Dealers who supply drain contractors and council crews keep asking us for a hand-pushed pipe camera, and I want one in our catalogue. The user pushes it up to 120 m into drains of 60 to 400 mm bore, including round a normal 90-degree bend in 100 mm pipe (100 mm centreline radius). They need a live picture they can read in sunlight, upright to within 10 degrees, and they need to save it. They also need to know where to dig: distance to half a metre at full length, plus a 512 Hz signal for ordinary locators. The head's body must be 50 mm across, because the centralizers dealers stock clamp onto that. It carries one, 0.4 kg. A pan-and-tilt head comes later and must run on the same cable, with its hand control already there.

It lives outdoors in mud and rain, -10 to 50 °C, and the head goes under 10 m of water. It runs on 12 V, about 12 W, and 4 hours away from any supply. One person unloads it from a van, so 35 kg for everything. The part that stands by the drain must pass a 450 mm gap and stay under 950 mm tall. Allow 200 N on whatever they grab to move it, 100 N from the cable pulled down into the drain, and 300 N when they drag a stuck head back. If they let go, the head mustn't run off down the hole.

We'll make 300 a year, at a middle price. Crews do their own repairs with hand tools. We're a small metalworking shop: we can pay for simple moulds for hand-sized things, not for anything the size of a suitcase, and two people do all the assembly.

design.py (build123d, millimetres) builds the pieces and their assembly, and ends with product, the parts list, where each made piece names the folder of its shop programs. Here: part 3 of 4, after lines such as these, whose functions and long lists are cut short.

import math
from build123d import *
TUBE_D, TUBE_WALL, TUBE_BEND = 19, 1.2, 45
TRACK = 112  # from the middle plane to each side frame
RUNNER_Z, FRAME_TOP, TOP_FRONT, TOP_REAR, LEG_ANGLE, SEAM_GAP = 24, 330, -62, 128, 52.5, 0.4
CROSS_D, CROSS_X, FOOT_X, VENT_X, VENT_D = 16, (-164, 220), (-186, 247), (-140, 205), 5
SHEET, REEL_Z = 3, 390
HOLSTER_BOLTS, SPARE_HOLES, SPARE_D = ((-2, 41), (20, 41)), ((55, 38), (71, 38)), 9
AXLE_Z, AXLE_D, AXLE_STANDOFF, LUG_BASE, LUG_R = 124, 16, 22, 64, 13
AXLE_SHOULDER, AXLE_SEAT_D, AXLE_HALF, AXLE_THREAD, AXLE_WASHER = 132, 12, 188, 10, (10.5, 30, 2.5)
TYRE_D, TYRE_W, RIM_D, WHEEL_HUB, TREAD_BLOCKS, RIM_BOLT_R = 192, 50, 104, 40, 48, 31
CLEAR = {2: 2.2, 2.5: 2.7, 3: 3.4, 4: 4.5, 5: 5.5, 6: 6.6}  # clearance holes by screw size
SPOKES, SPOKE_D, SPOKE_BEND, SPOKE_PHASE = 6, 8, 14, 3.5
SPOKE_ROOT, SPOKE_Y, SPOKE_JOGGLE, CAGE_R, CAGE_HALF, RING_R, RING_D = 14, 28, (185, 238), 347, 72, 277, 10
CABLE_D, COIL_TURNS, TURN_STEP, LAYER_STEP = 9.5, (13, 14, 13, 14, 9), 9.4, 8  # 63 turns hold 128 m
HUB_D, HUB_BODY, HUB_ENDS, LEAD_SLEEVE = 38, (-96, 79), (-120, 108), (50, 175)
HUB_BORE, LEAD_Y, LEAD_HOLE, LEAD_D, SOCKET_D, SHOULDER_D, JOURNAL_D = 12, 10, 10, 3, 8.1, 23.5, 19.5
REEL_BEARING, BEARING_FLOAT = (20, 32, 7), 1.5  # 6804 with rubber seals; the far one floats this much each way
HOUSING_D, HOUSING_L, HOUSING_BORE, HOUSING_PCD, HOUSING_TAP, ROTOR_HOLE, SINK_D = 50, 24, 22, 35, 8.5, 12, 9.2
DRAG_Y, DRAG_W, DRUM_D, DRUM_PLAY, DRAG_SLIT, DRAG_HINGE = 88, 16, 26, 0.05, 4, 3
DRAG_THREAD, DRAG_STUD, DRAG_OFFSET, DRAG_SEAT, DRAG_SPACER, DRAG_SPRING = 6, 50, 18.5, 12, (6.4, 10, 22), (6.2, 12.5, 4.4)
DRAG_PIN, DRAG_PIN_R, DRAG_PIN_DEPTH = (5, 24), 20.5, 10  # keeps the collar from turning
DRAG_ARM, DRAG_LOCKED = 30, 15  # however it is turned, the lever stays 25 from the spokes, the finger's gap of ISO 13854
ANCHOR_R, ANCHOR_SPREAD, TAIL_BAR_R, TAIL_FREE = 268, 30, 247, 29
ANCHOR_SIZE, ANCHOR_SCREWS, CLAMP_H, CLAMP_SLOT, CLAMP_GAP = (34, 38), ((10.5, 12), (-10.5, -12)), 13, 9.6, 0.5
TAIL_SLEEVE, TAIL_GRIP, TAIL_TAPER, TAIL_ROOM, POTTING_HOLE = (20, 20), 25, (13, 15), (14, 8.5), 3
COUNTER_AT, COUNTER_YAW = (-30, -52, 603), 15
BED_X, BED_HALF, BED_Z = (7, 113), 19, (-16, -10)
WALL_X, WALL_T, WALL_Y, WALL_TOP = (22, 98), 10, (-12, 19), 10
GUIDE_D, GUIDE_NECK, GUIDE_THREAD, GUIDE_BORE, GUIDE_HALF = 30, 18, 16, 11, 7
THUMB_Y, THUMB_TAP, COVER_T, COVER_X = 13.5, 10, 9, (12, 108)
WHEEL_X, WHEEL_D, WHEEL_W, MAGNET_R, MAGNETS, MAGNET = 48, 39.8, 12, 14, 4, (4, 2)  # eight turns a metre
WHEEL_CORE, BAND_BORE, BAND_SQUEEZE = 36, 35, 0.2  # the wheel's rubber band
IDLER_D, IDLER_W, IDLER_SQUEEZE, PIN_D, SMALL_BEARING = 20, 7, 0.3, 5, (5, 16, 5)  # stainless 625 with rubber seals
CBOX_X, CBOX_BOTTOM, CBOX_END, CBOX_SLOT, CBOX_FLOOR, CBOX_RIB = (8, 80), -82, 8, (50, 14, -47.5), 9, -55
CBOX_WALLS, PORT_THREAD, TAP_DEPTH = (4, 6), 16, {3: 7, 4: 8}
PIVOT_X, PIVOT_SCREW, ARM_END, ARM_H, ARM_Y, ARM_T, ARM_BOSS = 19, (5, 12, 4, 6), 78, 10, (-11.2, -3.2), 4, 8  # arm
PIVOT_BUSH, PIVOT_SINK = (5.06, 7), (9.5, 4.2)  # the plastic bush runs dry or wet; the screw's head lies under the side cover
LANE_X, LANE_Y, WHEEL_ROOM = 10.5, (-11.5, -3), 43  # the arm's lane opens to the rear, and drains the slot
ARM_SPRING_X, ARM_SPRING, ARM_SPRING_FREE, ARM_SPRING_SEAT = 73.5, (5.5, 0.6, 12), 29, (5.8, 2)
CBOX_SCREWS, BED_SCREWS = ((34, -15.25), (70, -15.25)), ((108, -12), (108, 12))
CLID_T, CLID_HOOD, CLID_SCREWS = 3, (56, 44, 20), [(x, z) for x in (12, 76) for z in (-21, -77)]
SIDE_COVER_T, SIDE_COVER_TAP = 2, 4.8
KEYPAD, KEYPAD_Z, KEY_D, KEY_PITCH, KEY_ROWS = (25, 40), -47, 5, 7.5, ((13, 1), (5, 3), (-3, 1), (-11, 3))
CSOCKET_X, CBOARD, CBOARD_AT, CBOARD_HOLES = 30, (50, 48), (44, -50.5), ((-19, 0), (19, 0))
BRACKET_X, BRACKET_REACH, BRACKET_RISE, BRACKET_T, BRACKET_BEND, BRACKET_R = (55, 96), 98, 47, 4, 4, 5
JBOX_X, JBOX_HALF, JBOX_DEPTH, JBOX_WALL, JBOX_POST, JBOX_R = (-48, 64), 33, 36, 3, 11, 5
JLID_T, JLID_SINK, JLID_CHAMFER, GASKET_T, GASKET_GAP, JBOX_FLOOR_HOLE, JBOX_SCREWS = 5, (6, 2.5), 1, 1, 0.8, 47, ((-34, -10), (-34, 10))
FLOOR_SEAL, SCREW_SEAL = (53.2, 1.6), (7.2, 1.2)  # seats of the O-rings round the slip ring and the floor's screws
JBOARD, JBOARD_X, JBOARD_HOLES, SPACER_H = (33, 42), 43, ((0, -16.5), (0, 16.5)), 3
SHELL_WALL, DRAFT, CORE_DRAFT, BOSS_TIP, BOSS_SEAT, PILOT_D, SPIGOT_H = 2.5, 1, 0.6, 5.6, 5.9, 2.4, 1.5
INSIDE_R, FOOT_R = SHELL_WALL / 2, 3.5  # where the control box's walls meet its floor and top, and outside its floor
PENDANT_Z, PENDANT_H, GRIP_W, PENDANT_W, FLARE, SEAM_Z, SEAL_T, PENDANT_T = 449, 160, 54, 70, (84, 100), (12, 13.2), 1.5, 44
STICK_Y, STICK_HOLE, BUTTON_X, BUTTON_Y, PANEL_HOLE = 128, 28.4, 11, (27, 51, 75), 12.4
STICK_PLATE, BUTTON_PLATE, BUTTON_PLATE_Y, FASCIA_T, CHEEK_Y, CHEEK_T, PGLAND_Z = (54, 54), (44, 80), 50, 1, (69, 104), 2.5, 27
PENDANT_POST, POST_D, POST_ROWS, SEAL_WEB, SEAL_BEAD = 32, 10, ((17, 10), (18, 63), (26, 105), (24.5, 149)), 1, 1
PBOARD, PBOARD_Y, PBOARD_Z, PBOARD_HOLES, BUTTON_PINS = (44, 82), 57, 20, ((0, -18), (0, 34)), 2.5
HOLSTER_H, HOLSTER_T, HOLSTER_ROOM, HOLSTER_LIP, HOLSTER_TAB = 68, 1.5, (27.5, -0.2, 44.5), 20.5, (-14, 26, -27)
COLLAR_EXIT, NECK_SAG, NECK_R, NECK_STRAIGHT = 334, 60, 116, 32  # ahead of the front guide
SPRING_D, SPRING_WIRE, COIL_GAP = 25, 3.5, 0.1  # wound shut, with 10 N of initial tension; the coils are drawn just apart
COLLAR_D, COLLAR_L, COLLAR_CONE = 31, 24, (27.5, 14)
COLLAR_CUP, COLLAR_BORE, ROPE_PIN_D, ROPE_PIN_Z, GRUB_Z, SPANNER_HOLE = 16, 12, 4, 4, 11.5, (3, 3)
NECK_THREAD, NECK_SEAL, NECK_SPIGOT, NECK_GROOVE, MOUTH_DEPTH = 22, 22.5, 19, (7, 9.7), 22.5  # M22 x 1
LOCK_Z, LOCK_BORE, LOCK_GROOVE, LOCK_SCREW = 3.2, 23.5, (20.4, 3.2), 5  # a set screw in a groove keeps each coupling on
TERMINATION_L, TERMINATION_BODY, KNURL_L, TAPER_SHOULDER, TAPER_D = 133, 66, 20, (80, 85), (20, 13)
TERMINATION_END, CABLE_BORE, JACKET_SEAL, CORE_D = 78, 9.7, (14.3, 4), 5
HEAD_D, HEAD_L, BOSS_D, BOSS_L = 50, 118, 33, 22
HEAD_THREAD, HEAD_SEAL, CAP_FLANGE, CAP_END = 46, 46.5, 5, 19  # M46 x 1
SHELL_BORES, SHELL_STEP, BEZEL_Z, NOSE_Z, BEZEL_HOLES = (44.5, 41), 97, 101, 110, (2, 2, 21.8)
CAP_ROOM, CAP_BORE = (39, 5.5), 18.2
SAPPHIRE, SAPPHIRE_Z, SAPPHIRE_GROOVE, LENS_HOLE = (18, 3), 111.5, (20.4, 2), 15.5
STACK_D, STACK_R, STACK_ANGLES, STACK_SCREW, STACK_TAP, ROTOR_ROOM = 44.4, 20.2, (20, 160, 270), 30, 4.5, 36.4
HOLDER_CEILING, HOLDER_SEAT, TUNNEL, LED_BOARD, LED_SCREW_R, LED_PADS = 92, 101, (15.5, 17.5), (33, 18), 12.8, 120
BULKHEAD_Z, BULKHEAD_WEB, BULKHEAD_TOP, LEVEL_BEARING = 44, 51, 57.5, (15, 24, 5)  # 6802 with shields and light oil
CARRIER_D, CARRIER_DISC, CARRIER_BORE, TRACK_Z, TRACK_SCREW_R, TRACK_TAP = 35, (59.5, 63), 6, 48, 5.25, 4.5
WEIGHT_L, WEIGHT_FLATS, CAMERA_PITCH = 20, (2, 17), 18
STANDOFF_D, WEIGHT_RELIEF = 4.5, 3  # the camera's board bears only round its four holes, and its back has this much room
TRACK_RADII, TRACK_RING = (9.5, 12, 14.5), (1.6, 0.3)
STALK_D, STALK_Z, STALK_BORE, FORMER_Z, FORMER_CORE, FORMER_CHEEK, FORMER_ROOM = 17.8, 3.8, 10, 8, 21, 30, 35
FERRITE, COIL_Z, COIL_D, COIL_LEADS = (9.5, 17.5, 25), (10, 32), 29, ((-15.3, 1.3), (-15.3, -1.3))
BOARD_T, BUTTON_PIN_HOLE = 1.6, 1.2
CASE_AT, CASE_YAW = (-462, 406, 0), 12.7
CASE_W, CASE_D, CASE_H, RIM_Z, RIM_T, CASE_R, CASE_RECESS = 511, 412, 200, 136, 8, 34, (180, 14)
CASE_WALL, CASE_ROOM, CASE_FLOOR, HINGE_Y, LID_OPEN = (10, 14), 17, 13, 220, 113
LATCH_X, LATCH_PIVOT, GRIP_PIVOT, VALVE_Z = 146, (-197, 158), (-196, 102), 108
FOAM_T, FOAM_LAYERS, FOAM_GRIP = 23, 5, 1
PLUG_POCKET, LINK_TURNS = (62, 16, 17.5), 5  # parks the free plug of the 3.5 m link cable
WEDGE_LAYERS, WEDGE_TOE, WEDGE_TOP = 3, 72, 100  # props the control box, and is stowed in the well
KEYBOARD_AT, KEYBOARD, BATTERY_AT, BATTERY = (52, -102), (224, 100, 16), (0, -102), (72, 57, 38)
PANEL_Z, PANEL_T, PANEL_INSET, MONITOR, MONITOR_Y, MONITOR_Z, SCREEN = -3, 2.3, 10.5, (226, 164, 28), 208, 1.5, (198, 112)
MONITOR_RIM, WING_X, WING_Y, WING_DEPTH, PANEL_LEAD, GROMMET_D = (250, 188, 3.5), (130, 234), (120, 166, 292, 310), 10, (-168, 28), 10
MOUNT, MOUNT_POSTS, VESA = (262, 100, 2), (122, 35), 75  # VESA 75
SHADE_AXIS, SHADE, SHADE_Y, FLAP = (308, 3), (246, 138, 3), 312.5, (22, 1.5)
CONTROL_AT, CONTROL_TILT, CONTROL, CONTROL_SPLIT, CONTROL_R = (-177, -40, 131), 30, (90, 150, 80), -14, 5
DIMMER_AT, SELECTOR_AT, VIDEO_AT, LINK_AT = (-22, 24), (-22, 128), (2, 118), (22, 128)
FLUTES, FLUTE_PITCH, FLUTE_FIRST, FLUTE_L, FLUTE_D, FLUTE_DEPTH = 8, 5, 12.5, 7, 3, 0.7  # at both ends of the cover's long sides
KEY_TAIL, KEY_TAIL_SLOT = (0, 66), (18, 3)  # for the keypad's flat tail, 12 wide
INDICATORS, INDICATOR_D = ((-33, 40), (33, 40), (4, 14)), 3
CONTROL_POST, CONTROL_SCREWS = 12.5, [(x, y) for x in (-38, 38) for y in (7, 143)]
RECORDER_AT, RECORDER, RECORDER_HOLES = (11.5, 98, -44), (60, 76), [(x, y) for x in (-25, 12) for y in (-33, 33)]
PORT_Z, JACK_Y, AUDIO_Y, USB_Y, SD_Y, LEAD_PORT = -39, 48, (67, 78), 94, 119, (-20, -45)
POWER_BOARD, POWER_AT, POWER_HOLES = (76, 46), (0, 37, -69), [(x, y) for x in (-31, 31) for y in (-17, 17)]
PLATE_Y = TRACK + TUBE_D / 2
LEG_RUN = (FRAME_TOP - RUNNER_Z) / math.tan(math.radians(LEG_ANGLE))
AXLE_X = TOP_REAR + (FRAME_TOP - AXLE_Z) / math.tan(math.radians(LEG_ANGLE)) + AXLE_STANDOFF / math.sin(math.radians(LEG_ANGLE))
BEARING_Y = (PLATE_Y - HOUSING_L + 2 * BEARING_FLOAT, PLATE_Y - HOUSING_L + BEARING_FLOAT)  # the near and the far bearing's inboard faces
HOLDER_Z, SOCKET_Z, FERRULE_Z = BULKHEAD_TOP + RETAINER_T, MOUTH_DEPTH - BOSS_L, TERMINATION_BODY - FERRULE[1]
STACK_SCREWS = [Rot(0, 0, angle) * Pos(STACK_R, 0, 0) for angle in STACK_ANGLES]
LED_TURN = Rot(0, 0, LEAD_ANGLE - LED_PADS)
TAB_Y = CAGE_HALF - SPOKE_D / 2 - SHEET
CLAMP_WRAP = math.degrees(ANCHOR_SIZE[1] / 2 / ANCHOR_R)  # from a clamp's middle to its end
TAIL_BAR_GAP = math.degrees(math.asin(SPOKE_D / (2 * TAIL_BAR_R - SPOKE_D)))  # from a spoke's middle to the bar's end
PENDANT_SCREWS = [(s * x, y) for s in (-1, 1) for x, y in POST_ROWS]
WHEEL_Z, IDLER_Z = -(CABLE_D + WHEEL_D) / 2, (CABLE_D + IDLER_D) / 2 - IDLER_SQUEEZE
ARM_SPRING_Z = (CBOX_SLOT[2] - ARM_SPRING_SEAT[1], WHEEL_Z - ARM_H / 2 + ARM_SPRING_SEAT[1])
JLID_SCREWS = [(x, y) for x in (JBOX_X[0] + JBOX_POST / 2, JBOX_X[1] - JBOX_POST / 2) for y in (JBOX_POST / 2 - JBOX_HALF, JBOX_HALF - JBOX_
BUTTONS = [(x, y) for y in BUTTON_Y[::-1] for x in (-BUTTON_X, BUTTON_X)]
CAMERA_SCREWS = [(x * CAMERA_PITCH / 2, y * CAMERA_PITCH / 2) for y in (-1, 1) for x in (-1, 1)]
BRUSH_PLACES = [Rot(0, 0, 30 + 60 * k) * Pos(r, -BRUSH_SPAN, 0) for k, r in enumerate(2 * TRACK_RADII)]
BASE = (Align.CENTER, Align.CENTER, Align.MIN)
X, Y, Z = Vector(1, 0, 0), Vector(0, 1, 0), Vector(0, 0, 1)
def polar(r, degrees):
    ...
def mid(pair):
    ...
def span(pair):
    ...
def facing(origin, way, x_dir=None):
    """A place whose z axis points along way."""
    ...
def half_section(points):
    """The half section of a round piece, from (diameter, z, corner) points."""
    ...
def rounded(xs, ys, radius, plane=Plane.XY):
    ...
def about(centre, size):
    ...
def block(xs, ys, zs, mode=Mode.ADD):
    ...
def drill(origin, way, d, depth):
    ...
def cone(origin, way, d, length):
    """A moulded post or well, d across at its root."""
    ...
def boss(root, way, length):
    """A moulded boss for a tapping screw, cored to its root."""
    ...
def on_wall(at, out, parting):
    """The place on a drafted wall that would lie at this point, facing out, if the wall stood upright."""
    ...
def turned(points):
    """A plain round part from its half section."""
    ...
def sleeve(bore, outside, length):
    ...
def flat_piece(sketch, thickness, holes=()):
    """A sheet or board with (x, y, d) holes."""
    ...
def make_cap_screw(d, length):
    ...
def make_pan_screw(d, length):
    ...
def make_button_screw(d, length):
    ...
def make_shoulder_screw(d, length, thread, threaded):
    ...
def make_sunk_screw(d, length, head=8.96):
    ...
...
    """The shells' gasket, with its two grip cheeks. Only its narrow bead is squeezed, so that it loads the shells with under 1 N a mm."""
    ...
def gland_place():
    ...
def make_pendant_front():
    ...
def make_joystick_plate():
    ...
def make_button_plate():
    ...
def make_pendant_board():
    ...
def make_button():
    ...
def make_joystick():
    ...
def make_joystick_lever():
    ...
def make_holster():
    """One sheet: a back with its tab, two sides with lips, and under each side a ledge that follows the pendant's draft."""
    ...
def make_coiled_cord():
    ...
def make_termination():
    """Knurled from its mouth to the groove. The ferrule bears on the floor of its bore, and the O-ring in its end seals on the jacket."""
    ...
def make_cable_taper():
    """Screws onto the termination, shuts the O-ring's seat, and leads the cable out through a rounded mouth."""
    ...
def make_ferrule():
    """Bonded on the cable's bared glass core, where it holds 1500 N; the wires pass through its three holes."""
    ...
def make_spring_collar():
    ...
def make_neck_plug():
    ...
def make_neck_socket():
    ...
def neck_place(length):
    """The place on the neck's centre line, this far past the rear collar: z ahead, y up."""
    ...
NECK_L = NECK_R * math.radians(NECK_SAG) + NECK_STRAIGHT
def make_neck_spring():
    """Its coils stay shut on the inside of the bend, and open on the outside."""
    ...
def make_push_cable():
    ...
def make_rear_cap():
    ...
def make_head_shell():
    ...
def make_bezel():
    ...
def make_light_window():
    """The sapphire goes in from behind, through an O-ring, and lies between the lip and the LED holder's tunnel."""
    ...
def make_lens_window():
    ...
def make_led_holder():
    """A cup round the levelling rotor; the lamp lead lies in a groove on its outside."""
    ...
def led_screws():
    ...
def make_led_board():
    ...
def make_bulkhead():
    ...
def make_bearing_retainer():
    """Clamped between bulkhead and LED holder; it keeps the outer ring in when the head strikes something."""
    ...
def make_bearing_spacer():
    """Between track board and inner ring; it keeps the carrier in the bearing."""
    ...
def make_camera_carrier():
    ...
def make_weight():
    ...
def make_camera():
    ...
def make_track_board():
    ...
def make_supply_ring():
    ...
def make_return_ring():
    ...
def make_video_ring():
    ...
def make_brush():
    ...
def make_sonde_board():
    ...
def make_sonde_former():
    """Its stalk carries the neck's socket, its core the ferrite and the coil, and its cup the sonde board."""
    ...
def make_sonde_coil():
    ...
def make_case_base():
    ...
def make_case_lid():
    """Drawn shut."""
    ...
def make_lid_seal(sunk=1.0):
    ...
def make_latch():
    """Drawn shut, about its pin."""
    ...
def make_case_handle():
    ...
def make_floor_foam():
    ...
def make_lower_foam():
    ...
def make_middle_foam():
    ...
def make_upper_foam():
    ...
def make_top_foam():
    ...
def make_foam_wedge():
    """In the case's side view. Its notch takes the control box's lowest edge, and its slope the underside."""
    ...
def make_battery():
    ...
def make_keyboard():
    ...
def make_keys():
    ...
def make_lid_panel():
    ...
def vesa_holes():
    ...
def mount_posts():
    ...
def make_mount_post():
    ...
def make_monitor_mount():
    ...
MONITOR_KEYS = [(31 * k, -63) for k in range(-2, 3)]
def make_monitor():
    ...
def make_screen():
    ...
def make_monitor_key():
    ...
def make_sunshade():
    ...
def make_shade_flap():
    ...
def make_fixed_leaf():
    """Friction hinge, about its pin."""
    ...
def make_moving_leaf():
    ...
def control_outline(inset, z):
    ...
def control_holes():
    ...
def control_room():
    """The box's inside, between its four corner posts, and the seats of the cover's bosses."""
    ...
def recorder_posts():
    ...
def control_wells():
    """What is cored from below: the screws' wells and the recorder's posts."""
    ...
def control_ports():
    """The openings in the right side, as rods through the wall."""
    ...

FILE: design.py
def control_box_moulding():
    floor = SHELL_WALL - CONTROL[2]
    with BuildPart(mode=Mode.PRIVATE) as part:
        extrude(control_outline(0, CONTROL_SPLIT), -CONTROL[2] - CONTROL_SPLIT, taper=DRAFT)
        fillet(part.edges().group_by(Axis.Z)[0], FOOT_R)
        add(control_room(), mode=Mode.SUBTRACT)
        for x, y in CONTROL_SCREWS:
            drill((x, y, CONTROL_SPLIT), -Z, CLEAR[3], 5)
        for x, y in POWER_HOLES:
            boss((POWER_AT[0] + x, POWER_AT[1] + y, floor), Z, POWER_AT[2] - floor)
        for x, y in recorder_posts():
            add(cone((x, y, floor), Z, 7.2, RECORDER_AT[2] - floor))
            drill((x, y, RECORDER_AT[2]), -Z, PILOT_D, 8.5)
        add([*control_wells(), control_ports()], mode=Mode.SUBTRACT)
    return part.part


def lead_places():
    """Where the monitor's lead and the battery's lead pass the box's ends."""
    return [on_wall((LEAD_PORT[0], CONTROL[1], LEAD_PORT[1]), Y, CONTROL_SPLIT), on_wall((0, 0, LEAD_PORT[1]), -Y, CONTROL_SPLIT)]


def make_control_box():
    with BuildPart() as part:
        add(control_box_moulding())
        with Locations(*lead_places()):
            Cylinder(GROMMET_D / 2, 3 * SHELL_WALL, mode=Mode.SUBTRACT)
    return part.part


def control_cover_room():
    with BuildPart(mode=Mode.PRIVATE) as part:
        extrude(control_outline(SHELL_WALL, CONTROL_SPLIT), -CONTROL_SPLIT - SHELL_WALL - FASCIA_T, taper=DRAFT)
        fillet(part.edges().group_by(Axis.Z)[-1], INSIDE_R)
    return part.part


def make_control_cover():
    inner = -SHELL_WALL - FASCIA_T
    with BuildPart() as part:
        extrude(control_outline(0, CONTROL_SPLIT), -CONTROL_SPLIT, taper=DRAFT)
        fillet(part.edges().group_by(Axis.Z)[-1], 2.5)
        add(control_cover_room(), mode=Mode.SUBTRACT)
        flutes = [FLUTE_FIRST + k * FLUTE_PITCH for k in range(FLUTES)]
        add([cone((x, y, 0), -Z, FLUTE_D, FLUTE_L) for x in about(0, CONTROL[0] + FLUTE_D - 2 * FLUTE_DEPTH) for y in flutes + [CONTROL[1] - y for y in flutes]], mode=Mode.SUBTRACT)
        extrude(rounded(about(0, CONTROL[0] - 10), (5, CONTROL[1] - 5), 3), FASCIA_T, dir=-Z, mode=Mode.SUBTRACT)
        for x, y in CONTROL_SCREWS:
            boss((x, y, inner), -Z, inner - CONTROL_SPLIT + SPIGOT_H)
        for x, y, d in control_holes():
            drill((x, y, 0), -Z, d, 5)
        with BuildSketch():
            with Locations(KEY_TAIL):
                SlotOverall(*KEY_TAIL_SLOT)
        extrude(amount=inner, mode=Mode.SUBTRACT)
    return part.part


def make_control_keypad():
    with BuildPart() as part:
        add(flat_piece(rounded(about(0, CONTROL[0] - 10.6), (5.3, CONTROL[1] - 5.3), 3), FASCIA_T, control_holes()))
        with Locations(*[(x, y, FASCIA_T) for x, y in ((-24, 98), (0, 98), (24, 98), (-20, 76), (20, 76), (0, 82), (-24, 52), (0, 54), (24, 52), (18, 28))]):
            Cylinder(6.5, 0.7, align=BASE)
        with Locations(*[(x, y, FASCIA_T) for x, y in INDICATORS]):
            Cylinder(INDICATOR_D / 2, 0.5, align=BASE)
    return part.part


def make_knob_body():
    """Sealed M12 x 1 panel control: the fixed part."""
    return turned([(0, -22), (11, -22), (11, -9), (12, -9), (12, 0), (17, 0), (17, 2), (6.1, 2), (6.1, -6), (9.1, -6), (9.1, -9.2), (0, -9.2)])


def make_knob():
    with BuildPart() as part:
        revolve(half_section([(0, -9.1), (9, -9.1), (9, -6.1), (6, -6.1), (6, 2.5), (18, 2.5), (18, 5), (16, 6), (15, 18, 1.5), (0, 18)]), Axis.Z)
        for k in range(8):
            drill((*polar(8.8, 45 * k), 6.5), Z, 3.6, 12)
    return part.part


def make_video_socket():
    return turned([(0, -15), (6, -15), (6, -9), (12, -9), (12, 0), (14.5, 0), (14.5, 1.5), (8.3, 1.5), (8.3, 9), (3.3, 9), (3.3, 1), (0, 1)])  # RCA


def make_jack():
    return turned([(0, -13), (6.5, -13), (6.5, -8), (8, -8), (8, 0), (10, 0), (10, 2), (5.7, 2), (5.7, -7), (2, -7), (2, 0), (0, 0)])


def make_recorder():
    edge, z = RECORDER[0] / 2, PORT_Z - RECORDER_AT[2]
    with BuildPart() as part:
        add(flat_piece(rounded(about(0, RECORDER[0]), about(0, RECORDER[1]), 2), BOARD_T, [(*p, 3.2) for p in RECORDER_HOLES]))
        block((-16, 4), (-12, 12), (BOARD_T, 4))
        for y, wide in (*((y, 8) for y in AUDIO_Y), (USB_Y, 15), (SD_Y, 28)):
            block((edge - 13, edge), about(y - RECORDER_AT[1], wide), (BOARD_T, z + 3.4))
        for y in AUDIO_Y:
            drill((edge, y - RECORDER_AT[1], z), -X, 3.6, 12)
        for y, wide, high in ((USB_Y, 12.5, 5.1), (SD_Y, 24.5, 2.4)):
            block((edge - 11, edge), about(y - RECORDER_AT[1], wide), about(z, high), Mode.SUBTRACT)
    return part.part


def make_power_board():
    return flat_piece(rounded(about(0, POWER_BOARD[0]), about(0, POWER_BOARD[1]), 2), BOARD_T, [(*p, 3.2) for p in POWER_HOLES])


# ---------------------------------------------------------------- places

WORLD = Location()
REEL = Pos(0, 0, REEL_Z) * Rot(0, -SPOKE_PHASE, 0)  # x along the first spoke
HUB = REEL * Rot(-90, 0, 0)
NEAR = facing((0, -PLATE_Y - SHEET, REEL_Z), -Y, X)
FAR = facing((0, PLATE_Y + SHEET, REEL_Z), -Y, X)
ANCHOR_SPOKE = REEL * Rot(0, -4 * 360 / SPOKES, 0) * facing((0, TAB_Y, 0), -Y, X)
ANCHORS = [ANCHOR_SPOKE * Rot(0, 0, angle) * Pos(ANCHOR_R, 0, 0) for angle in (0, -ANCHOR_SPREAD)]
TAIL = ANCHOR_SPOKE * Pos(0, 0, CABLE_D / 2)
TAIL_END = TAIL * Rot(0, 0, -ANCHOR_SPREAD - CLAMP_WRAP) * facing((ANCHOR_R, -TAIL_FREE, 0), -Y, Z)
TAIL_PORT = TAIL_END * Pos(0, 0, TAIL_SLEEVE[1])
WHEELS = [facing((AXLE_X, s * (AXLE_SHOULDER + WHEEL_HUB / 2), AXLE_Z), Y * s, X) * Rot(0, 0, 55) for s in (-1, 1)]
LEG = facing((TOP_FRONT, -TRACK, FRAME_TOP), (-LEG_RUN, 0, RUNNER_Z - FRAME_TOP), (RUNNER_Z - FRAME_TOP, 0, LEG_RUN))
DRAG_COLLAR = facing((0, DRAG_Y, REEL_Z), -Y, X)
DRAG = DRAG_COLLAR * facing((DRAG_OFFSET, DRAG_SEAT, 0), Y, X)
COUNTER = Pos(COUNTER_AT) * Rot(0, 0, COUNTER_YAW)
WHEEL = COUNTER * facing((WHEEL_X, 0, WHEEL_Z), Y, X)
ARM = COUNTER * facing((PIVOT_X, 0, WHEEL_Z), Y, X)
IDLER = COUNTER * facing((WHEEL_X, 0, IDLER_Z), Y, X)
COUNTER_BOARD = COUNTER * facing((CBOARD_AT[0], CBOX_FLOOR + SPACER_H + BOARD_T, CBOARD_AT[1]), -Y, X)
COUNTER_PORT = COUNTER * facing((CSOCKET_X, 0, CBOX_BOTTOM), -Z)
JUNCTION_PORTS = [NEAR * facing(mouth, way) for mouth, way, _ in junction_ports()]
JUNCTION_BOARD = NEAR * Pos(JBOARD_X, 0, JBOX_WALL + SPACER_H)
PENDANT = facing((0, -PLATE_Y - 0.2, PENDANT_Z), -Y, X)
PENDANT_BOARD = PENDANT * facing((0, PBOARD_Y, PBOARD_Z + BOARD_T), -Z, -X)
PENDANT_GLAND = PENDANT * gland_place()
STICK = PENDANT * Pos(0, STICK_Y, PENDANT_T)
FEED = COUNTER * facing((0, 0, 0), -X, -Y)
NECK = FEED * Pos(0, 0, COLLAR_EXIT)
COLLARS = [NECK * Pos(0, 0, -COLLAR_L), NECK * neck_place(NECK_L + COLLAR_L) * Rot(0, 180, 0)]
TERMINATION = COLLARS[0] * Rot(0, 180, 0)
HEAD = NECK * neck_place(NECK_L + COLLAR_L + BOSS_L)

LOCKS = [p * facing((-LOCK_GROOVE[0] / 2 - LOCK_SCREW, 0, -LOCK_Z), -X) for p in (COLLARS[0], COLLARS[1] * Rot(0, 0, 180))]
CASE = Pos(CASE_AT) * Rot(0, 0, CASE_YAW)
LID = CASE * Pos(0, HINGE_Y, RIM_Z) * Rot(-LID_OPEN, 0, 0) * Pos(0, -HINGE_Y, -RIM_Z)
PANEL = LID * facing((0, CASE_D / 2, RIM_Z), -Z, X)
DISPLAY = PANEL * Pos(0, MONITOR_Y, MONITOR_Z)
LATCHES = [LID * Pos(s * LATCH_X, *LATCH_PIVOT) * Rot(-90, 0, 0) for s in (-1, 1)]
CONSOLE = CASE * Pos(CONTROL_AT) * Rot(CONTROL_TILT, 0, 0)
CONSOLE_JACK = CONSOLE * on_wall((CONTROL[0] / 2, JACK_Y, PORT_Z), X, CONTROL_SPLIT)
WELL_FLOOR = CASE_FLOOR + 2 * FOAM_T
SPARE_PLUG = CASE * Pos(*PLUG_POCKET[:2], WELL_FLOOR - 20)
FLIP = Rot(180, 0, 0)

if __name__ == "__main__":
    side_frame, cross_tube, lug, foot, spoke, housing = make_side_frame(), make_cross_tube(), make_axle_lug(), make_foot(), make_spoke(), make_bearing_housing()
    tyre, rim, wheel_bearings, guide, collar, button = make_tyre(), make_rim(), make_wheel_bearings(), make_cable_guide(), make_spring_collar(), make_button()
    socket, plug, gland, grommet, knob, knob_body = make_socket(), make_plug(), make_gland(), make_cord_grommet(GROMMET_D, SHELL_WALL), make_knob(), make_knob_body()
    m6_bolt, m6_nut, m5_nut, m4_screw, m4_short = make_bolt(6, 30), make_lock_nut(6), make_lock_nut(5), make_cap_screw(4, 12), make_cap_screw(4, 8)
    m3_screw, m3_long, m2_screw, tapper = make_cap_screw(3, 8), make_pan_screw(3, 10), make_pan_screw(2, 5), make_pan_screw(2.9, 9.5)
    panel_nut, spacer, grub, brush, latch = make_nut(12, 14, 2.5), sleeve(3.2, 6, SPACER_H), make_set_screw(3), make_brush(), make_latch()
    feet = [(x, y) for x in FOOT_X for y in (-TRACK, TRACK)]
    bolts = [facing((x, math.copysign(PLATE_Y + SHEET * (x == TOP_FRONT), y), z), (0, y, 0)) for x, y, z in handle_holes()]
    bearings = [Pos(0, 0, REEL_Z) * facing((0, s * y, 0), Y * s) for s, y in zip((-1, 1), BEARING_Y)]
    panel_back = -FASCIA_T - SHELL_WALL
    assembly = Compound(children=[
        *[Pos(0, y, 0) * side_frame for y in (-TRACK, TRACK)],  # Side frame
        *[facing((x, 0, RUNNER_Z), X, Y) * cross_tube for x in CROSS_X],  # Cross tube
        NEAR * Pos(0, 0, -SHEET) * make_near_plate(),  # Near plate-1
        FAR * make_far_plate(),  # Far plate-1
        *[facing((AXLE_X, y + SHEET / 2, AXLE_Z), -Y, X) * Rot(0, 0, -LEG_ANGLE) * lug for y in (-TRACK, TRACK)],  # Axle lug
        facing((AXLE_X, 0, AXLE_Z), Y) * make_axle(),  # Axle-1
        WORLD * make_handle_loop(),  # Handle loop-1
        *[facing((x, y - TUBE_D / 2, z), Y) * make_crush_sleeve() for x, y, z in handle_holes()],  # Crush sleeve
        *[p * m6_bolt for p in bolts[:4]],  # Handle bolt
        *[p * make_bolt(6, 35) for p in bolts[4:]],  # Bracket bolt
        *[p * Pos(0, 0, -TUBE_D - t) * FLIP * m6_nut for p, t in zip(bolts, [SHEET] * 4 + [BRACKET_T] * 2)],  # Handle nut
        *[Pos(x, y, 0) * foot for x, y in feet],  # Foot
        *[Pos(x, y, 7) * FLIP * make_pan_screw(5, 35) for x, y in feet],  # Foot screw
        *[Pos(x, y, RUNNER_Z + TUBE_D / 2) * m5_nut for x, y in feet],  # Foot nut
        *[p * tyre for p in WHEELS],  # Tyre
        *[p * rim for p in WHEELS],  # Rim
        *[p * wheel_bearings for p in WHEELS],  # Wheel bearings
        *[p * Pos(*polar(RIM_BOLT_R, 90 * k), 3) * make_bolt(6, 10) for p in WHEELS for k in range(4)],  # Rim bolt
        *[p * Pos(0, 0, WHEEL_HUB / 2) * sleeve(*AXLE_WASHER) for p in WHEELS],  # Axle washer
        *[p * Pos(0, 0, WHEEL_HUB / 2 + AXLE_WASHER[2]) * make_lock_nut(AXLE_THREAD) for p in WHEELS],  # Axle nut
        HUB * make_hub(),  # Hub-1
        *[REEL * Rot(0, -360 / SPOKES * k, 0) * spoke for k in range(SPOKES)],  # Spoke
        HUB * Pos(0, 0, -CAGE_HALF) * make_cage_ring(),  # Cage ring-1
        NEAR * Pos(0, 0, -SHEET) * FLIP * housing,  # Bearing housing-1
        FAR * Pos(0, 0, SHEET) * housing,  # Bearing housing-2
        *[p * make_inner_ring(*REEL_BEARING) for p in bearings],  # Reel bearing inner
        *[p * make_outer_ring(*REEL_BEARING) for p in bearings],  # Reel bearing outer
        *[NEAR * Pos(*p, -0.12) * make_sunk_screw(4, 10) for p in housing_screws(-90)],  # Near housing screw
        *[FAR * Pos(*p, 0) * FLIP * make_cap_screw(4, 10) for p in housing_screws(-90)],  # Far housing screw
        *[NEAR * Pos(*p, 2.5) * m4_screw for p in housing_screws(90)],  # Slip ring screw
        DRAG_COLLAR * make_drag_collar(),  # Drag collar-1
        FAR * Pos(-DRAG_PIN_R, 0, SHEET + HOUSING_L - DRAG_PIN_DEPTH) * make_dowel(*DRAG_PIN),  # Drag pin-1
        DRAG * sleeve(*DRAG_SPACER),  # Drag spacer-1
        DRAG * Pos(0, 0, DRAG_SPACER[2]) * sleeve(*DRAG_SPRING),  # Drag spring-1
        DRAG * Pos(0, 0, DRAG_SPACER[2] + DRAG_SPRING[2]) * Rot(0, 0, DRAG_LOCKED) * make_drag_lever(),  # Drag lever-1
        NEAR * make_slip_ring(),  # Slip ring stator-1
        NEAR * make_slip_ring_rotor(),  # Slip ring rotor-1
        HUB * Pos(0, 0, HUB_ENDS[0]) * sleeve(7.5, HUB_BORE + 0.4, 7),  # Drive bush-1
        HUB * facing((-HUB_D / 2, 0, LEAD_Y), -X) * make_grommet(LEAD_HOLE, 2.5),  # Grommet-1
        HUB * facing((-LEAD_SLEEVE[0], 0, SPOKE_Y), -X, -Z) * make_lead_sleeve(),  # Lead sleeve-1
        HUB * make_cable_coil(),  # Cable coil-1
        TAIL * make_cable_tail(),  # Cable tail-1
        TAIL_END * make_tail_sleeve(),  # Tail sleeve-1
        TAIL_PORT * socket,  # Tail socket-1
        TAIL_PORT * plug,  # Tail plug-1
        ANCHOR_SPOKE * Pos(0, 0, TAB_Y - CAGE_HALF) * Rot(0, 0, TAIL_BAR_GAP - 360 / SPOKES) * make_tail_bar(),  # Tail bar-1
        *[p * Pos(0, 0, -SHEET) * make_anchor_tab() for p in ANCHORS],  # Anchor tab
        *[p * Pos(0, 0, CLAMP_GAP) * make_anchor_clamp() for p in ANCHORS],  # Anchor clamp
        *[p * Pos(*at, CLAMP_GAP + CLAMP_H) * make_cap_screw(4, 25) for p in ANCHORS for at in ANCHOR_SCREWS],  # Anchor screw
        *[p * Pos(*at, -SHEET) * FLIP * make_lock_nut(4) for p in ANCHORS for at in ANCHOR_SCREWS],  # Anchor nut
        *[LEG * Pos(2.5, 0, z) * make_cable_tie() for z in (34, 52)],  # Cable tie
        Pos(bracket_holes()[2]) * make_counter_bracket(),  # Counter bracket-1
        COUNTER * make_counter_bed(),  # Counter bed-1
        *[COUNTER * Pos(*p, BED_Z[0] - BRACKET_T) * FLIP * make_cap_screw(4, 10) for p in BED_SCREWS],  # Bed screw
        *[COUNTER * facing((x, 0, 0), way) * guide for x, way in ((0, X), (sum(WALL_X), -X))],  # Cable guide
        COUNTER * make_counter_cover(),  # Counter cover-1
        *[COUNTER * Pos(x, THUMB_Y, WALL_TOP + COVER_T) * make_thumb_screw() for x in WALL_X],  # Thumb screw
        IDLER * make_idler_tyre(),  # Idler tyre-1
        IDLER * make_idler_core(),  # Idler core-1
        IDLER * Pos(0, 0, WALL_Y[0]) * make_dowel(PIN_D, 24),  # Counter pin-1
        COUNTER * make_counter_box(),  # Counter box-1
        *[COUNTER * Pos(*p, BED_Z[1]) * m4_screw for p in CBOX_SCREWS],  # Counter box screw
        WHEEL * make_measuring_wheel(),  # Measuring wheel-1
        WHEEL * Pos(0, 0, -WHEEL_W / 2 + 1) * sleeve(BAND_BORE, WHEEL_D + 2 * BAND_SQUEEZE, WHEEL_W - 2),  # Wheel band-1
        WHEEL * Pos(0, 0, ARM_Y[1]) * make_inner_ring(*SMALL_BEARING),  # Counter bearing inner-1
        WHEEL * Pos(0, 0, ARM_Y[1]) * make_outer_ring(*SMALL_BEARING),  # Counter bearing outer-1
        WHEEL * Pos(0, 0, ARM_Y[1] + SMALL_BEARING[2]) * make_button_screw(5, 12),  # Wheel screw-1
        ARM * make_wheel_arm(),  # Wheel arm-1
        ARM * Pos(0, 0, ARM_Y[0]) * sleeve(PIVOT_BUSH[0], PIVOT_BUSH[1] + 0.04, span(ARM_Y)),  # Pivot bush-1
        ARM * Pos(0, 0, LANE_Y[1] - PIVOT_SCREW[1]) * FLIP * make_shoulder_screw(*PIVOT_SCREW),  # Pivot screw-1
        COUNTER * facing((0, -BED_HALF, 0), -Y, X) * make_side_cover(),  # Side cover-1
        *[COUNTER * facing((x, -BED_HALF - SIDE_COVER_T, z), -Y) * make_pan_screw(3, 6) for x, z in CLID_SCREWS],  # Side cover screw
        COUNTER * Pos(ARM_SPRING_X, mid(ARM_Y), ARM_SPRING_Z[0]) * make_arm_spring(),  # Arm spring-1
        *[WHEEL * Pos(*polar(MAGNET_R, 360 / MAGNETS * k), WHEEL_W / 2 - MAGNET[1]) * make_dowel(*MAGNET) for k in range(MAGNETS)],  # Magnet
        COUNTER_BOARD * make_counter_board(),  # Counter board-1
        *[COUNTER_BOARD * Pos(*p, BOARD_T) * spacer for p in CBOARD_HOLES],  # Spacer
        *[COUNTER_BOARD * Pos(*p, 0) * FLIP * m3_long for p in CBOARD_HOLES],  # Board screw
        COUNTER * facing((0, BED_HALF + GASKET_T, 0), -Y, X) * make_counter_gasket(),  # Counter gasket-1
        COUNTER * Pos(0, GASKET_GAP, 0) * make_counter_lid(),  # Counter lid-1
        *[COUNTER * facing((x, BED_HALF + GASKET_GAP + CLID_T, z), Y) * m3_screw for x, z in CLID_SCREWS],  # Lid screw
        COUNTER * facing((CBOX_X[0], 0, KEYPAD_Z), -X, -Y) * make_counter_keypad(),  # Counter keypad-1
        *[p * socket for p in (COUNTER_PORT, JUNCTION_PORTS[0], JUNCTION_PORTS[2], CONSOLE * Pos(*LINK_AT, 0))],  # Socket
        *[p * plug for p in (COUNTER_PORT, JUNCTION_PORTS[0], SPARE_PLUG)],  # Plug
        JUNCTION_PORTS[2] * make_dust_cap(),  # Dust cap-1
        NEAR * Pos(0, 0, FLOOR_SEAL[1] / 2) * make_o_ring(49, 2),  # Floor O-ring-1
        *[NEAR * Pos(*p, SCREW_SEAL[1] / 2) * make_o_ring(4, 1.5) for p in junction_screws()],  # Screw O-ring
        NEAR * make_junction_box(),  # Junction box-1
        *[NEAR * Pos(*p, JBOX_WALL) * make_pan_screw(3, 6) for p in JBOX_SCREWS],  # Junction box screw
        JUNCTION_BOARD * make_junction_board(),  # Junction board-1
        *[JUNCTION_BOARD * Pos(*p, -SPACER_H) * spacer for p in JBOARD_HOLES],  # Spacer
        *[JUNCTION_BOARD * Pos(*p, BOARD_T) * m3_long for p in JBOARD_HOLES],  # Board screw
        NEAR * Pos(0, 0, JBOX_DEPTH) * make_junction_gasket(),  # Junction gasket-1
        NEAR * Pos(0, 0, JBOX_DEPTH + GASKET_GAP) * make_junction_lid(),  # Junction lid-1
        *[NEAR * Pos(*p, JBOX_DEPTH + GASKET_GAP + JLID_T - JLID_SINK[1]) * m3_screw for p in JLID_SCREWS],  # Lid screw
        JUNCTION_PORTS[3] * make_toggle_switch(),  # Sonde switch-1
        *[p * gland for p in (JUNCTION_PORTS[1], PENDANT_GLAND)],  # Gland
        PENDANT * make_holster(),  # Holster-1
        *[NEAR * Pos(*p, 0) * make_bolt(5, 12) for p in HOLSTER_BOLTS],  # Holster bolt
        *[NEAR * Pos(*p, -SHEET - HOLSTER_T) * FLIP * m5_nut for p in HOLSTER_BOLTS],  # Holster nut
        PENDANT * make_pendant_back(),  # Pendant back-1
        PENDANT * make_pendant_seal(),  # Pendant seal-1
        PENDANT * make_pendant_front(),  # Pendant front-1
        *[PENDANT * Pos(*p, PENDANT_POST - 4) * FLIP * tapper for p in PENDANT_SCREWS],  # Shell screw
        STICK * Pos(0, 0, -FASCIA_T) * make_joystick_plate(),  # Joystick plate-1
        PENDANT * Pos(0, 0, PENDANT_T - FASCIA_T) * make_button_plate(),  # Button plate-1
        STICK * make_joystick(),  # Joystick-1
        STICK * Pos(0, 0, 4) * make_joystick_lever(),  # Joystick lever-1
        STICK * Pos(0, 0, panel_back) * FLIP * make_nut(28, 32, 4),  # Joystick nut-1
        *[PENDANT * Pos(*p, PENDANT_T) * button for p in BUTTONS[:2]],  # Black button
        *[PENDANT * Pos(*p, PENDANT_T) * button for p in BUTTONS[2:]],  # Red button
        *[PENDANT * Pos(*p, PENDANT_T + panel_back) * FLIP * panel_nut for p in BUTTONS],  # Panel nut
        PENDANT_GLAND * Pos(0, 0, -SHELL_WALL) * FLIP * panel_nut,  # Panel nut-7
        PENDANT_BOARD * make_pendant_board(),  # Pendant board-1
        *[PENDANT_BOARD * Pos(*p, BOARD_T) * tapper for p in PBOARD_HOLES],  # Board tapping screw
        WORLD * make_coiled_cord(),  # Coiled cord-1
        FEED * make_push_cable(),  # Push cable-1
        TERMINATION * make_termination(),  # Termination-1
        TERMINATION * make_cable_taper(),  # Cable taper-1
        TERMINATION * Pos(0, 0, TERMINATION_END - JACKET_SEAL[1] / 2) * make_o_ring(9, 3),  # Jacket O-ring-1
        TERMINATION * Pos(0, 0, FERRULE_Z) * make_ferrule(),  # Ferrule-1
        *[p * collar for p in COLLARS],  # Spring collar
        *[p * Pos(0, 0, -mid(NECK_GROOVE)) * make_o_ring(19, 2) for p in COLLARS],  # Collar O-ring
        *[p * Pos(0, 0, -NECK_SPIGOT) * make_neck_plug() for p in COLLARS],  # Neck plug
        *[p * Pos(0, 0, -MOUTH_DEPTH) * FLIP * make_neck_socket() for p in COLLARS],  # Neck socket
        *[p * facing((0, -15, ROPE_PIN_Z), Y) * make_dowel(ROPE_PIN_D, 30) for p in COLLARS],  # Rope pin
        *[p * Rot(0, 0, 120 * k) * facing((SPRING_D / 2 + 3, 0, GRUB_Z), X) * grub for p in COLLARS for k in range(3)],  # Set screw
        *[p * make_set_screw(LOCK_SCREW) for p in LOCKS],  # Lock screw
        NECK * make_neck_spring(),  # Neck spring-1
        HEAD * make_rear_cap(),  # Rear cap-1
        HEAD * Pos(0, 0, 7.85) * make_o_ring(43, 2),  # Cap O-ring-1
        HEAD * make_head_shell(),  # Head shell-1
        HEAD * Pos(0, 0, mid((CAP_ROOM[1], FORMER_Z))) * make_o_ring(18, 3),  # Cushion O-ring-1
        HEAD * Pos(0, 0, mid((SOCKET_Z, STALK_Z))) * make_o_ring(14, 2.5),  # Socket O-ring-1
        HEAD * make_sonde_former(),  # Sonde former-1
        HEAD * Pos(0, 0, COIL_Z[0]) * make_sonde_coil(),  # Sonde coil-1
        HEAD * Pos(0, 0, COIL_Z[0]) * sleeve(*FERRITE),  # Ferrite-1
        *[HEAD * p * Pos(0, 0, COIL_Z[1]) * FLIP * make_cap_screw(2, STACK_SCREW) for p in STACK_SCREWS],  # Stack screw
        HEAD * Pos(0, 0, BULKHEAD_Z) * FLIP * make_sonde_board(),  # Sonde board-1
        *[HEAD * Pos(0, 0, BULKHEAD_Z) * p * brush for p in BRUSH_PLACES],  # Brush
        HEAD * make_bulkhead(),  # Bulkhead-1
        HEAD * Pos(0, 0, BULKHEAD_TOP - LEVEL_BEARING[2]) * make_inner_ring(*LEVEL_BEARING),  # Level bearing inner-1
        HEAD * Pos(0, 0, BULKHEAD_TOP - LEVEL_BEARING[2]) * make_outer_ring(*LEVEL_BEARING),  # Level bearing outer-1
        HEAD * Pos(0, 0, BULKHEAD_TOP) * make_bearing_retainer(),  # Bearing retainer-1
        HEAD * Pos(0, 0, TRACK_Z + BOARD_T) * make_bearing_spacer(),  # Bearing spacer-1
        HEAD * make_camera_carrier(),  # Camera carrier-1
        HEAD * Pos(0, 0, TRACK_Z + BOARD_T) * FLIP * make_track_board(),  # Track board-1
        HEAD * Pos(0, 0, TRACK_Z - TRACK_RING[1]) * make_supply_ring(),  # Supply ring-1
        HEAD * Pos(0, 0, TRACK_Z - TRACK_RING[1]) * make_return_ring(),  # Return ring-1
        HEAD * Pos(0, 0, TRACK_Z - TRACK_RING[1]) * make_video_ring(),  # Video ring-1
        *[HEAD * Pos(x, 0, TRACK_Z) * FLIP * m2_screw for x in (-TRACK_SCREW_R, TRACK_SCREW_R)],  # Head screw
        HEAD * Pos(0, 0, CARRIER_DISC[1]) * make_weight(),  # Weight-1
        *[HEAD * Pos(*p, CARRIER_DISC[1]) * sleeve(CLEAR[2.5], STANDOFF_D, WEIGHT_L) for p in CAMERA_SCREWS[2:]],  # Camera spacer
        HEAD * Pos(0, 0, CARRIER_DISC[1] + WEIGHT_L) * make_camera(),  # Camera-1
        *[HEAD * Pos(*p, CARRIER_DISC[1] + WEIGHT_L + BOARD_T) * make_cap_screw(2.5, 25) for p in CAMERA_SCREWS],  # Camera screw
        HEAD * make_led_holder(),  # LED holder-1
        HEAD * LED_TURN * Pos(0, 0, HOLDER_SEAT) * make_led_board(),  # LED board-1
        *[HEAD * p * Pos(0, 0, HOLDER_SEAT + BOARD_T) * m2_screw for p in led_screws()],  # Head screw
        HEAD * make_light_window(),  # Light window-1
        HEAD * Pos(0, 0, 105.35) * make_o_ring(37.5, 2),  # Window O-ring-1
        HEAD * Pos(0, 0, SAPPHIRE_Z) * make_lens_window(),  # Lens window-1
        HEAD * Pos(0, 0, SAPPHIRE_Z + SAPPHIRE[1] / 2) * make_o_ring(17.5, 1.5),  # Lens O-ring-1
        HEAD * make_bezel(),  # Bezel-1
        CASE * make_case_base(),  # Case base-1
        LID * make_case_lid(),  # Case lid-1
        LID * make_lid_seal(),  # Lid seal-1
        *[CASE * facing((s * 94, HINGE_Y, RIM_Z), X * s) * make_dowel(4, 132) for s in (-1, 1)],  # Hinge pin
        *[p * latch for p in LATCHES],  # Latch
        *[p * facing((-26, 0, 0), X) * make_dowel(4, 52) for p in LATCHES],  # Latch pin
        CASE * Pos(0, *GRIP_PIVOT) * make_case_handle(),  # Case handle-1
        *[CASE * facing((s * 55.5, *GRIP_PIVOT), X * s) * make_dowel(5, 55) for s in (-1, 1)],  # Case handle pin
        CASE * Pos(0, 0, CASE_FLOOR) * make_floor_foam(),  # Floor foam-1
        CASE * Pos(0, 0, CASE_FLOOR + FOAM_T) * make_lower_foam(),  # Lower foam-1
        CASE * Pos(0, 0, CASE_FLOOR + 2 * FOAM_T) * make_middle_foam(),  # Middle foam-1
        CASE * Pos(0, 0, CASE_FLOOR + 3 * FOAM_T) * make_upper_foam(),  # Upper foam-1
        CASE * Pos(0, 0, CASE_FLOOR + 4 * FOAM_T) * make_top_foam(),  # Top foam-1
        *[CASE * facing((CONTROL_AT[0] + FOAM_T * (k - WEDGE_LAYERS / 2), 0, 0), X, Y) * make_foam_wedge() for k in range(WEDGE_LAYERS)],  # Foam wedge
        CASE * Pos(*BATTERY_AT, WELL_FLOOR) * make_battery(),  # Battery-1
        CASE * Pos(*KEYBOARD_AT, CASE_FLOOR + 4 * FOAM_T) * make_keyboard(),  # Keyboard-1
        CASE * Pos(*KEYBOARD_AT, CASE_FLOOR + 4 * FOAM_T + KEYBOARD[2] - 1) * make_keys(),  # Keys-1
        PANEL * make_lid_panel(),  # Lid panel-1
        PANEL * Pos(*PANEL_LEAD, PANEL_Z) * grommet,  # Cord grommet-1
        DISPLAY * make_monitor(),  # Monitor-1
        DISPLAY * Pos(0, 7, -3) * make_screen(),  # Screen-1
        *[DISPLAY * Pos(*p, -2) * make_monitor_key() for p in MONITOR_KEYS],  # Monitor key
        DISPLAY * Pos(0, 0, -MONITOR[2] - MOUNT[2]) * make_monitor_mount(),  # Monitor mount-1
        *[DISPLAY * Pos(*p, -MONITOR[2] - MOUNT[2]) * FLIP * m4_short for p in vesa_holes()],  # Monitor screw
        *[DISPLAY * Pos(*p, -MONITOR[2] - MOUNT[2]) * make_mount_post() for p in mount_posts()],  # Mount post
        *[DISPLAY * Pos(*p, -MONITOR[2]) * make_pan_screw(3.5, 13) for p in mount_posts()],  # Mount screw
        PANEL * Pos(0, *SHADE_AXIS) * make_fixed_leaf(),  # Fixed leaf-1
        PANEL * Pos(0, *SHADE_AXIS) * make_moving_leaf(),  # Moving leaf-1
        PANEL * Pos(0, SHADE_Y, 0) * make_sunshade(),  # Sunshade-1
        *[PANEL * Pos(s * (SHADE[0] - FLAP[0]) / 2, SHADE_Y, SHADE[2]) * make_shade_flap() for s in (-1, 1)],  # Shade flap
        CONSOLE * make_control_box(),  # Control box-1
        CONSOLE * make_control_cover(),  # Control cover-1
        *[CONSOLE * Pos(*p, CONTROL_SPLIT - 4) * FLIP * tapper for p in CONTROL_SCREWS],  # Shell screw
        CONSOLE * Pos(0, 0, -FASCIA_T) * make_control_keypad(),  # Control keypad-1
        CONSOLE * Pos(*DIMMER_AT, 0) * knob_body,  # Dimmer-1
        CONSOLE * Pos(*DIMMER_AT, 0) * knob,  # Dimmer knob-1
        CONSOLE * Pos(*SELECTOR_AT, 0) * knob_body,  # Power selector-1
        CONSOLE * Pos(*SELECTOR_AT, 0) * knob,  # Selector knob-1
        CONSOLE * Pos(*VIDEO_AT, 0) * make_video_socket(),  # Video socket-1

        *[CONSOLE * Pos(*p, panel_back) * FLIP * panel_nut for p in (DIMMER_AT, SELECTOR_AT, VIDEO_AT)],  # Panel nut
        CONSOLE * Pos(*LINK_AT, panel_back) * FLIP * make_nut(16, 19, 3),  # Socket nut-1
        CONSOLE * Pos(*LINK_AT, 0) * make_angled_plug(),  # Angled plug-1
        CONSOLE_JACK * make_jack(),  # Charge jack-1
        CONSOLE_JACK * Pos(0, 0, -SHELL_WALL) * FLIP * make_nut(8, 11, 2),  # Jack nut-1
        *[CONSOLE * p * grommet for p in lead_places()],  # Cord grommet
        CONSOLE * Pos(RECORDER_AT) * make_recorder(),  # Recorder-1
        CONSOLE * Pos(POWER_AT) * make_power_board(),  # Power board-1
        *[CONSOLE * Pos(at) * Pos(*p, BOARD_T) * tapper for at, holes in ((RECORDER_AT, RECORDER_HOLES), (POWER_AT, POWER_HOLES)) for p in holes],  # Board tapping screw
    ])

    STEEL, ALU, RUBBER, BLACK = "stainless steel 304", "aluminium 6061-T6", "rubber NBR", "black plastic"

    def made(name, material, finish, **more):
        return {name: {"folder": name.lower().replace(" ", "_"), "material": material, "finish": finish, **more}}

    def bought(name, what, finish=None, material=None, grams=None, **more):
        facts = {"finish": finish, "material": material, "grams": grams}
        return {name: {"bought": what, **{k: v for k, v in facts.items() if v}, **more}}

    def thread(male, d, pitch, start, end, at=(0, 0)):
        return {"male": male, "d": d, "pitch": pitch, "from": [*at, start], "to": [*at, end]}

    def copies(name, *numbers):
        return [f"{name}-{n}" for n in numbers or (1,)]

    def each(*names):
        return [name if name[-1].isdigit() or name[0] == "@" else name + "-1" for name in names]

    def point(frame, *at):
        return list((frame * Pos(*at)).position)

    def way(frame, direction):
        return list((frame * Pos(direction)).position - frame.position)

    def put(names, frame=None, direction=Z, travel=40, **more):
        names = each(names) if isinstance(names, str) else each(*names)
        return {"put": names, **({"from": way(frame, direction), "travel": travel} if frame else {}), **more}

    def group(name, *steps):
        return {"group": name, "steps": list(steps)}

    def join(how, first, *others):
        return [[*each(first, other), how] for other in others]

    def hinge(name, on, moves, frame, axis, at=(0, 0, 0), **more):
        return {"name": name, "type": "hinge", "on": on, "moves": moves, "at": point(frame, *at), "axis": way(frame, axis), **more}

    def via(body, frame, at, direction):
        return [body, point(frame, *at), way(frame, Vector(direction).normalized())]

    def cable(d, *through, finish="black rubber"):
        return {"d": d, "finish": finish, "through": list(through)}

    CASE_UNIT, WHEEL_UNIT = "waterproof hard case 511 x 430 x 200", "wheel 192 x 50, solid rubber tyre, two 6001 ball bearings"
    CABLE_UNIT, MONITOR_UNIT = "push cable 9.5 mm x 130 m, glass-fibre core, 75 ohm coax and five wires", "9 inch TFT monitor 12 V 6 W"
    SLIP_UNIT, IDLER_UNIT, HINGE_UNIT = "capsule slip ring 22 mm, eight ways, 2 A", "polyurethane-tyred stainless ball bearing 5 x 20 x 7, sealed", "friction hinge 240 mm, 0.3 N m"
    STICK_UNIT, DIMMER_UNIT, SELECTOR_UNIT = "two-axis joystick, 28 mm mount, 5 V", "potentiometer 10k with knob, M12 mount", "rotary selector switch 12 V 3 A with knob, M12 mount"
    WET_BEARING, ANODISED = "stainless ball bearing S625-2RS, 5 x 16 x 5, rubber seals", "#dfe2e8 anodised aluminium"
    RINGS = ("Supply ring", "Return ring", "Video ring")
    SOCKET_THREADS = [thread(True, 16, 1, 0, -8), thread(True, 16, 1, 3, 14)]
    pieces = {
        **made("Side frame", STEEL, "polished stainless steel"), **made("Handle loop", STEEL, "polished stainless steel"), **made("Cross tube", STEEL, "polished stainless steel"),
        **made("Crush sleeve", STEEL, "polished stainless steel"), **made("Counter gasket", "rubber EPDM", "grey rubber"),
        **made("Bearing retainer", "aluminium 5052-H32", "aluminium"), **made("Bearing spacer", "acetal (POM)", "white plastic"),
        **made("Near plate", STEEL, "stainless steel"), **made("Far plate", STEEL, "stainless steel"), **made("Axle lug", STEEL, "stainless steel"), **made("Axle", STEEL, "stainless steel"),
        **made("Hub", STEEL, "stainless steel"), **made("Spoke", STEEL, "polished stainless steel"), **made("Cage ring", STEEL, "polished stainless steel"),
        **made("Tail bar", STEEL, "polished stainless steel"), **made("Anchor tab", STEEL, "stainless steel"), **made("Anchor clamp", "acetal (POM)", "white plastic"),
        **made("Tail sleeve", "stainless steel 303", "stainless steel", threads=[thread(False, PORT_THREAD, 1, TAIL_ROOM[1] + 2.5, TAIL_SLEEVE[1])]),
        **made("Bearing housing", ALU, "aluminium"), **made("Drag collar", "brass C360", "nickel"), **made("Counter bracket", STEEL, "stainless steel"),
        **made("Wheel arm", ALU, ANODISED), **made("Arm spring", STEEL, "stainless steel"), **made("Side cover", "aluminium 5052-H32", ANODISED),
        **made("Counter bed", ALU, ANODISED, threads=[{"male": False, "d": GUIDE_THREAD, "pitch": 1, "from": [x - WALL_T / 2, 0, 0], "to": [x + WALL_T / 2, 0, 0]} for x in WALL_X]),
        **made("Cable guide", "brass C360", "brass", threads=[thread(True, GUIDE_THREAD, 1, WALL_X[0] - WALL_T / 2 + 2, WALL_X[0] + WALL_T / 2)]),
        **made("Counter cover", ALU, ANODISED), **made("Counter box", ALU, ANODISED), **made("Counter lid", ALU, ANODISED), **made("Measuring wheel", ALU, ANODISED),
        **made("Junction box", ALU, "#dcdee2 paint"), **made("Junction lid", ALU, "#e6e7ea paint"), **made("Junction gasket", "rubber EPDM", "grey rubber"),
        **made("Holster", "aluminium 5052-H32", ANODISED), **made("Pendant back", "ABS", "#e4e5e6 plastic"), **made("Pendant front", "ABS", "#e4e5e6 plastic"),
        **made("Pendant seal", "TPE", "#eda52c plastic"),
        **made("Joystick plate", "ABS", "#8d8b92 plastic"), **made("Button plate", "ABS", "#67656c plastic"),
        **made("Termination", "stainless steel 303", "stainless steel", threads=[thread(False, NECK_THREAD, 1, 11.5, 20), thread(True, NECK_THREAD, 1, TERMINATION_BODY + 2, TERMINATION_END - 3)]),
        **made("Cable taper", "stainless steel 303", "stainless steel", threads=[thread(False, NECK_THREAD, 1, TERMINATION_BODY, TERMINATION_END - 2.4)]), **made("Ferrule", "stainless steel 303", "stainless steel"),
        **made("Spring collar", "stainless steel 303", "stainless steel", threads=[thread(True, NECK_THREAD, 1, -13, -NECK_SPIGOT)]),
        **made("Rear cap", ALU, "#e4e5e6 anodised aluminium", threads=[thread(False, NECK_THREAD, 1, 11.5 - BOSS_L, 20 - BOSS_L), thread(True, HEAD_THREAD, 1, 13, CAP_END)]),
        **made("Head shell", ALU, "#e4e5e6 anodised aluminium", threads=[thread(False, HEAD_THREAD, 1, 11.5, 20), thread(True, HEAD_THREAD, 1, BEZEL_Z + 2, NOSE_Z)]),
        **made("Bezel", ALU, "#e4e5e6 anodised aluminium", threads=[thread(False, HEAD_THREAD, 1, BEZEL_Z, NOSE_Z + 0.5)]),
        **made("Light window", "PC", "clear"), **made("LED holder", ALU, "black anodised aluminium"), **made("Bulkhead", ALU, "aluminium"), **made("Camera carrier", ALU, "aluminium"),
        **made("Weight", "brass C360", "brass"), **made("Brush", "phosphor bronze", "gold", flexible=True), **made("Sonde former", "PA12", "white plastic"),
        **{k: v for name in RINGS for k, v in made(name, "phosphor bronze", "gold").items()},
        **{k: v for name in ("LED", "Track", "Sonde", "Counter", "Junction", "Pendant", "Power") for k, v in made(name + " board", "FR4", "green plastic").items()},
        **{k: v for name in ("Floor", "Lower", "Middle", "Upper", "Top") for k, v in made(name + " foam", "foam", "#363636 foam").items()},
        **made("Foam wedge", "foam", "#363636 foam"), **made("Lid panel", "ABS", "#3a3a3e plastic"), **made("Monitor mount", "aluminium 5052-H32", "aluminium"), **made("Sunshade", "ABS", "#4c4c52 plastic"),
        **made("Mount post", "ABS", BLACK), **made("Shade flap", "rubber EPDM", "black rubber"), **made("Control box", "ABS", "#e2e2d2 plastic"), **made("Control cover", "ABS", "#e2e2d2 plastic"),
        **bought("Cable coil", CABLE_UNIT, "#3d41a0 plastic", "PVC", 11900), **bought("Cable tail", CABLE_UNIT, "#3d41a0 plastic", "PVC", 63), **bought("Push cable", CABLE_UNIT, "#3d41a0 plastic", "PVC", 42),
        **bought("Tyre", WHEEL_UNIT, "black rubber", "rubber NR", 520), **bought("Wheel bearings", WHEEL_UNIT, "steel", "bearing steel 100Cr6", 55),
        **bought("Rim", WHEEL_UNIT, "black paint", "steel DC01", 260, threads=[thread(False, 6, 1, 3, -3, polar(RIM_BOLT_R, 90 * k)) for k in range(4)]),
        **bought("Foot", "rubber foot 24 x 14.5 with steel insert", "black rubber", "rubber EPDM", 7),
        **bought("Reel bearing inner", "BEARING 6804"), **bought("Reel bearing outer", "BEARING 6804"),
        **bought("Counter bearing inner", WET_BEARING, "stainless steel", "stainless steel 420", 1.3), **bought("Counter bearing outer", WET_BEARING, "stainless steel", "stainless steel 420", 3.7),
        **bought("Level bearing inner", "BEARING 6802"), **bought("Level bearing outer", "BEARING 6802"),
        **bought("Idler tyre", IDLER_UNIT, "white rubber", "TPU", 4), **bought("Idler core", IDLER_UNIT, "stainless steel", "stainless steel 420", 3),
        **bought("Wheel band", "rubber friction ring 35 x 40 x 10", "black rubber", RUBBER, 4), **bought("Slip ring stator", SLIP_UNIT, BLACK, "PC", 16), **bought("Slip ring rotor", SLIP_UNIT, BLACK, "PC", 6),
        **bought("Drive bush", "rubber bush 7.5 x 12.4 x 7", "black rubber", RUBBER, 1), **bought("Grommet", "push-in sealing grommet for a 10 mm hole and a 3 mm lead", "black rubber", "rubber EPDM", 1),
        **bought("Cord grommet", "barbed strain-relief grommet for a 10 mm hole and a 4 mm lead", "black rubber", "rubber EPDM", 1),
        **bought("Drag lever", "adjustable clamp lever 30 mm, M6 x 50", BLACK, STEEL, 30, threads=[thread(True, DRAG_THREAD, 1, 0, -DRAG_STUD)]),
        **bought("Drag spring", "disc springs DIN 2093 12.5 x 6.2 x 0.7, three nested pairs, 5.1 free", "stainless steel", "stainless spring steel 301", 3),
        **bought("Drag spacer", "stainless spacer 6.4 x 10 x 22", "stainless steel", STEEL), **bought("Axle washer", "large washer ISO 7093 M10", "stainless steel", STEEL),
        **bought("Pivot bush", "plastic plain bearing 5 x 7 x 8", "white plastic", "acetal (POM)", 0.2),
        **bought("Pivot screw", "low-head shoulder screw 5 x 12, M4", "stainless steel", STEEL, threads=[thread(True, 4, 0.7, -PIVOT_SCREW[1], -PIVOT_SCREW[1] - PIVOT_SCREW[3])]),
        **bought("Lead sleeve", "self-adhesive PVC tape 19 mm, wound in three layers", "#9a9a9e plastic", "PVC", 3, flexible=True),
        **bought("Thumb screw", "knurled thumb screw M4 x 16", BLACK, STEEL, 6, threads=[thread(True, 4, 0.7, 0, -16)]),
        **bought("Cable tie", "cable tie 4 mm", "white plastic", "PA6", 1, flexible=True), **bought("Magnet", "MAGNET 4x2"),
        **bought("Socket", "circular panel socket GX16, six pins, 5 A", "nickel", "brass C360", 12, threads=SOCKET_THREADS),
        **bought("Tail socket", "circular panel socket GX16, seven pins, 4 A", "nickel", "brass C360", 12, threads=SOCKET_THREADS),
        **bought("Tail plug", "circular plug GX16, seven pins, 4 A", BLACK, "PVC", 16, threads=[thread(False, 16, 1, 8, 14)]),
        **bought("Plug", "circular plug GX16, six pins, 5 A", BLACK, "PVC", 16, threads=[thread(False, 16, 1, 8, 14)]),
        **bought("Angled plug", "angled circular plug GX16, six pins, 5 A", "nickel", "brass C360", 24, threads=[thread(False, 16, 1, 8, 14)]),
        **bought("Dust cap", "screw-on dust cap GX16", "nickel", "brass C360", 8, threads=[thread(False, 16, 1, 3, 14.3)]),
        **bought("Gland", "cable gland M12 x 1 with bend guard", "nickel", "brass C360", 14, threads=[thread(True, 12, 1, 0, -8)]),
        **bought("Coiled cord", "coiled cord 4 mm, four cores", "black rubber", "TPU", 70),
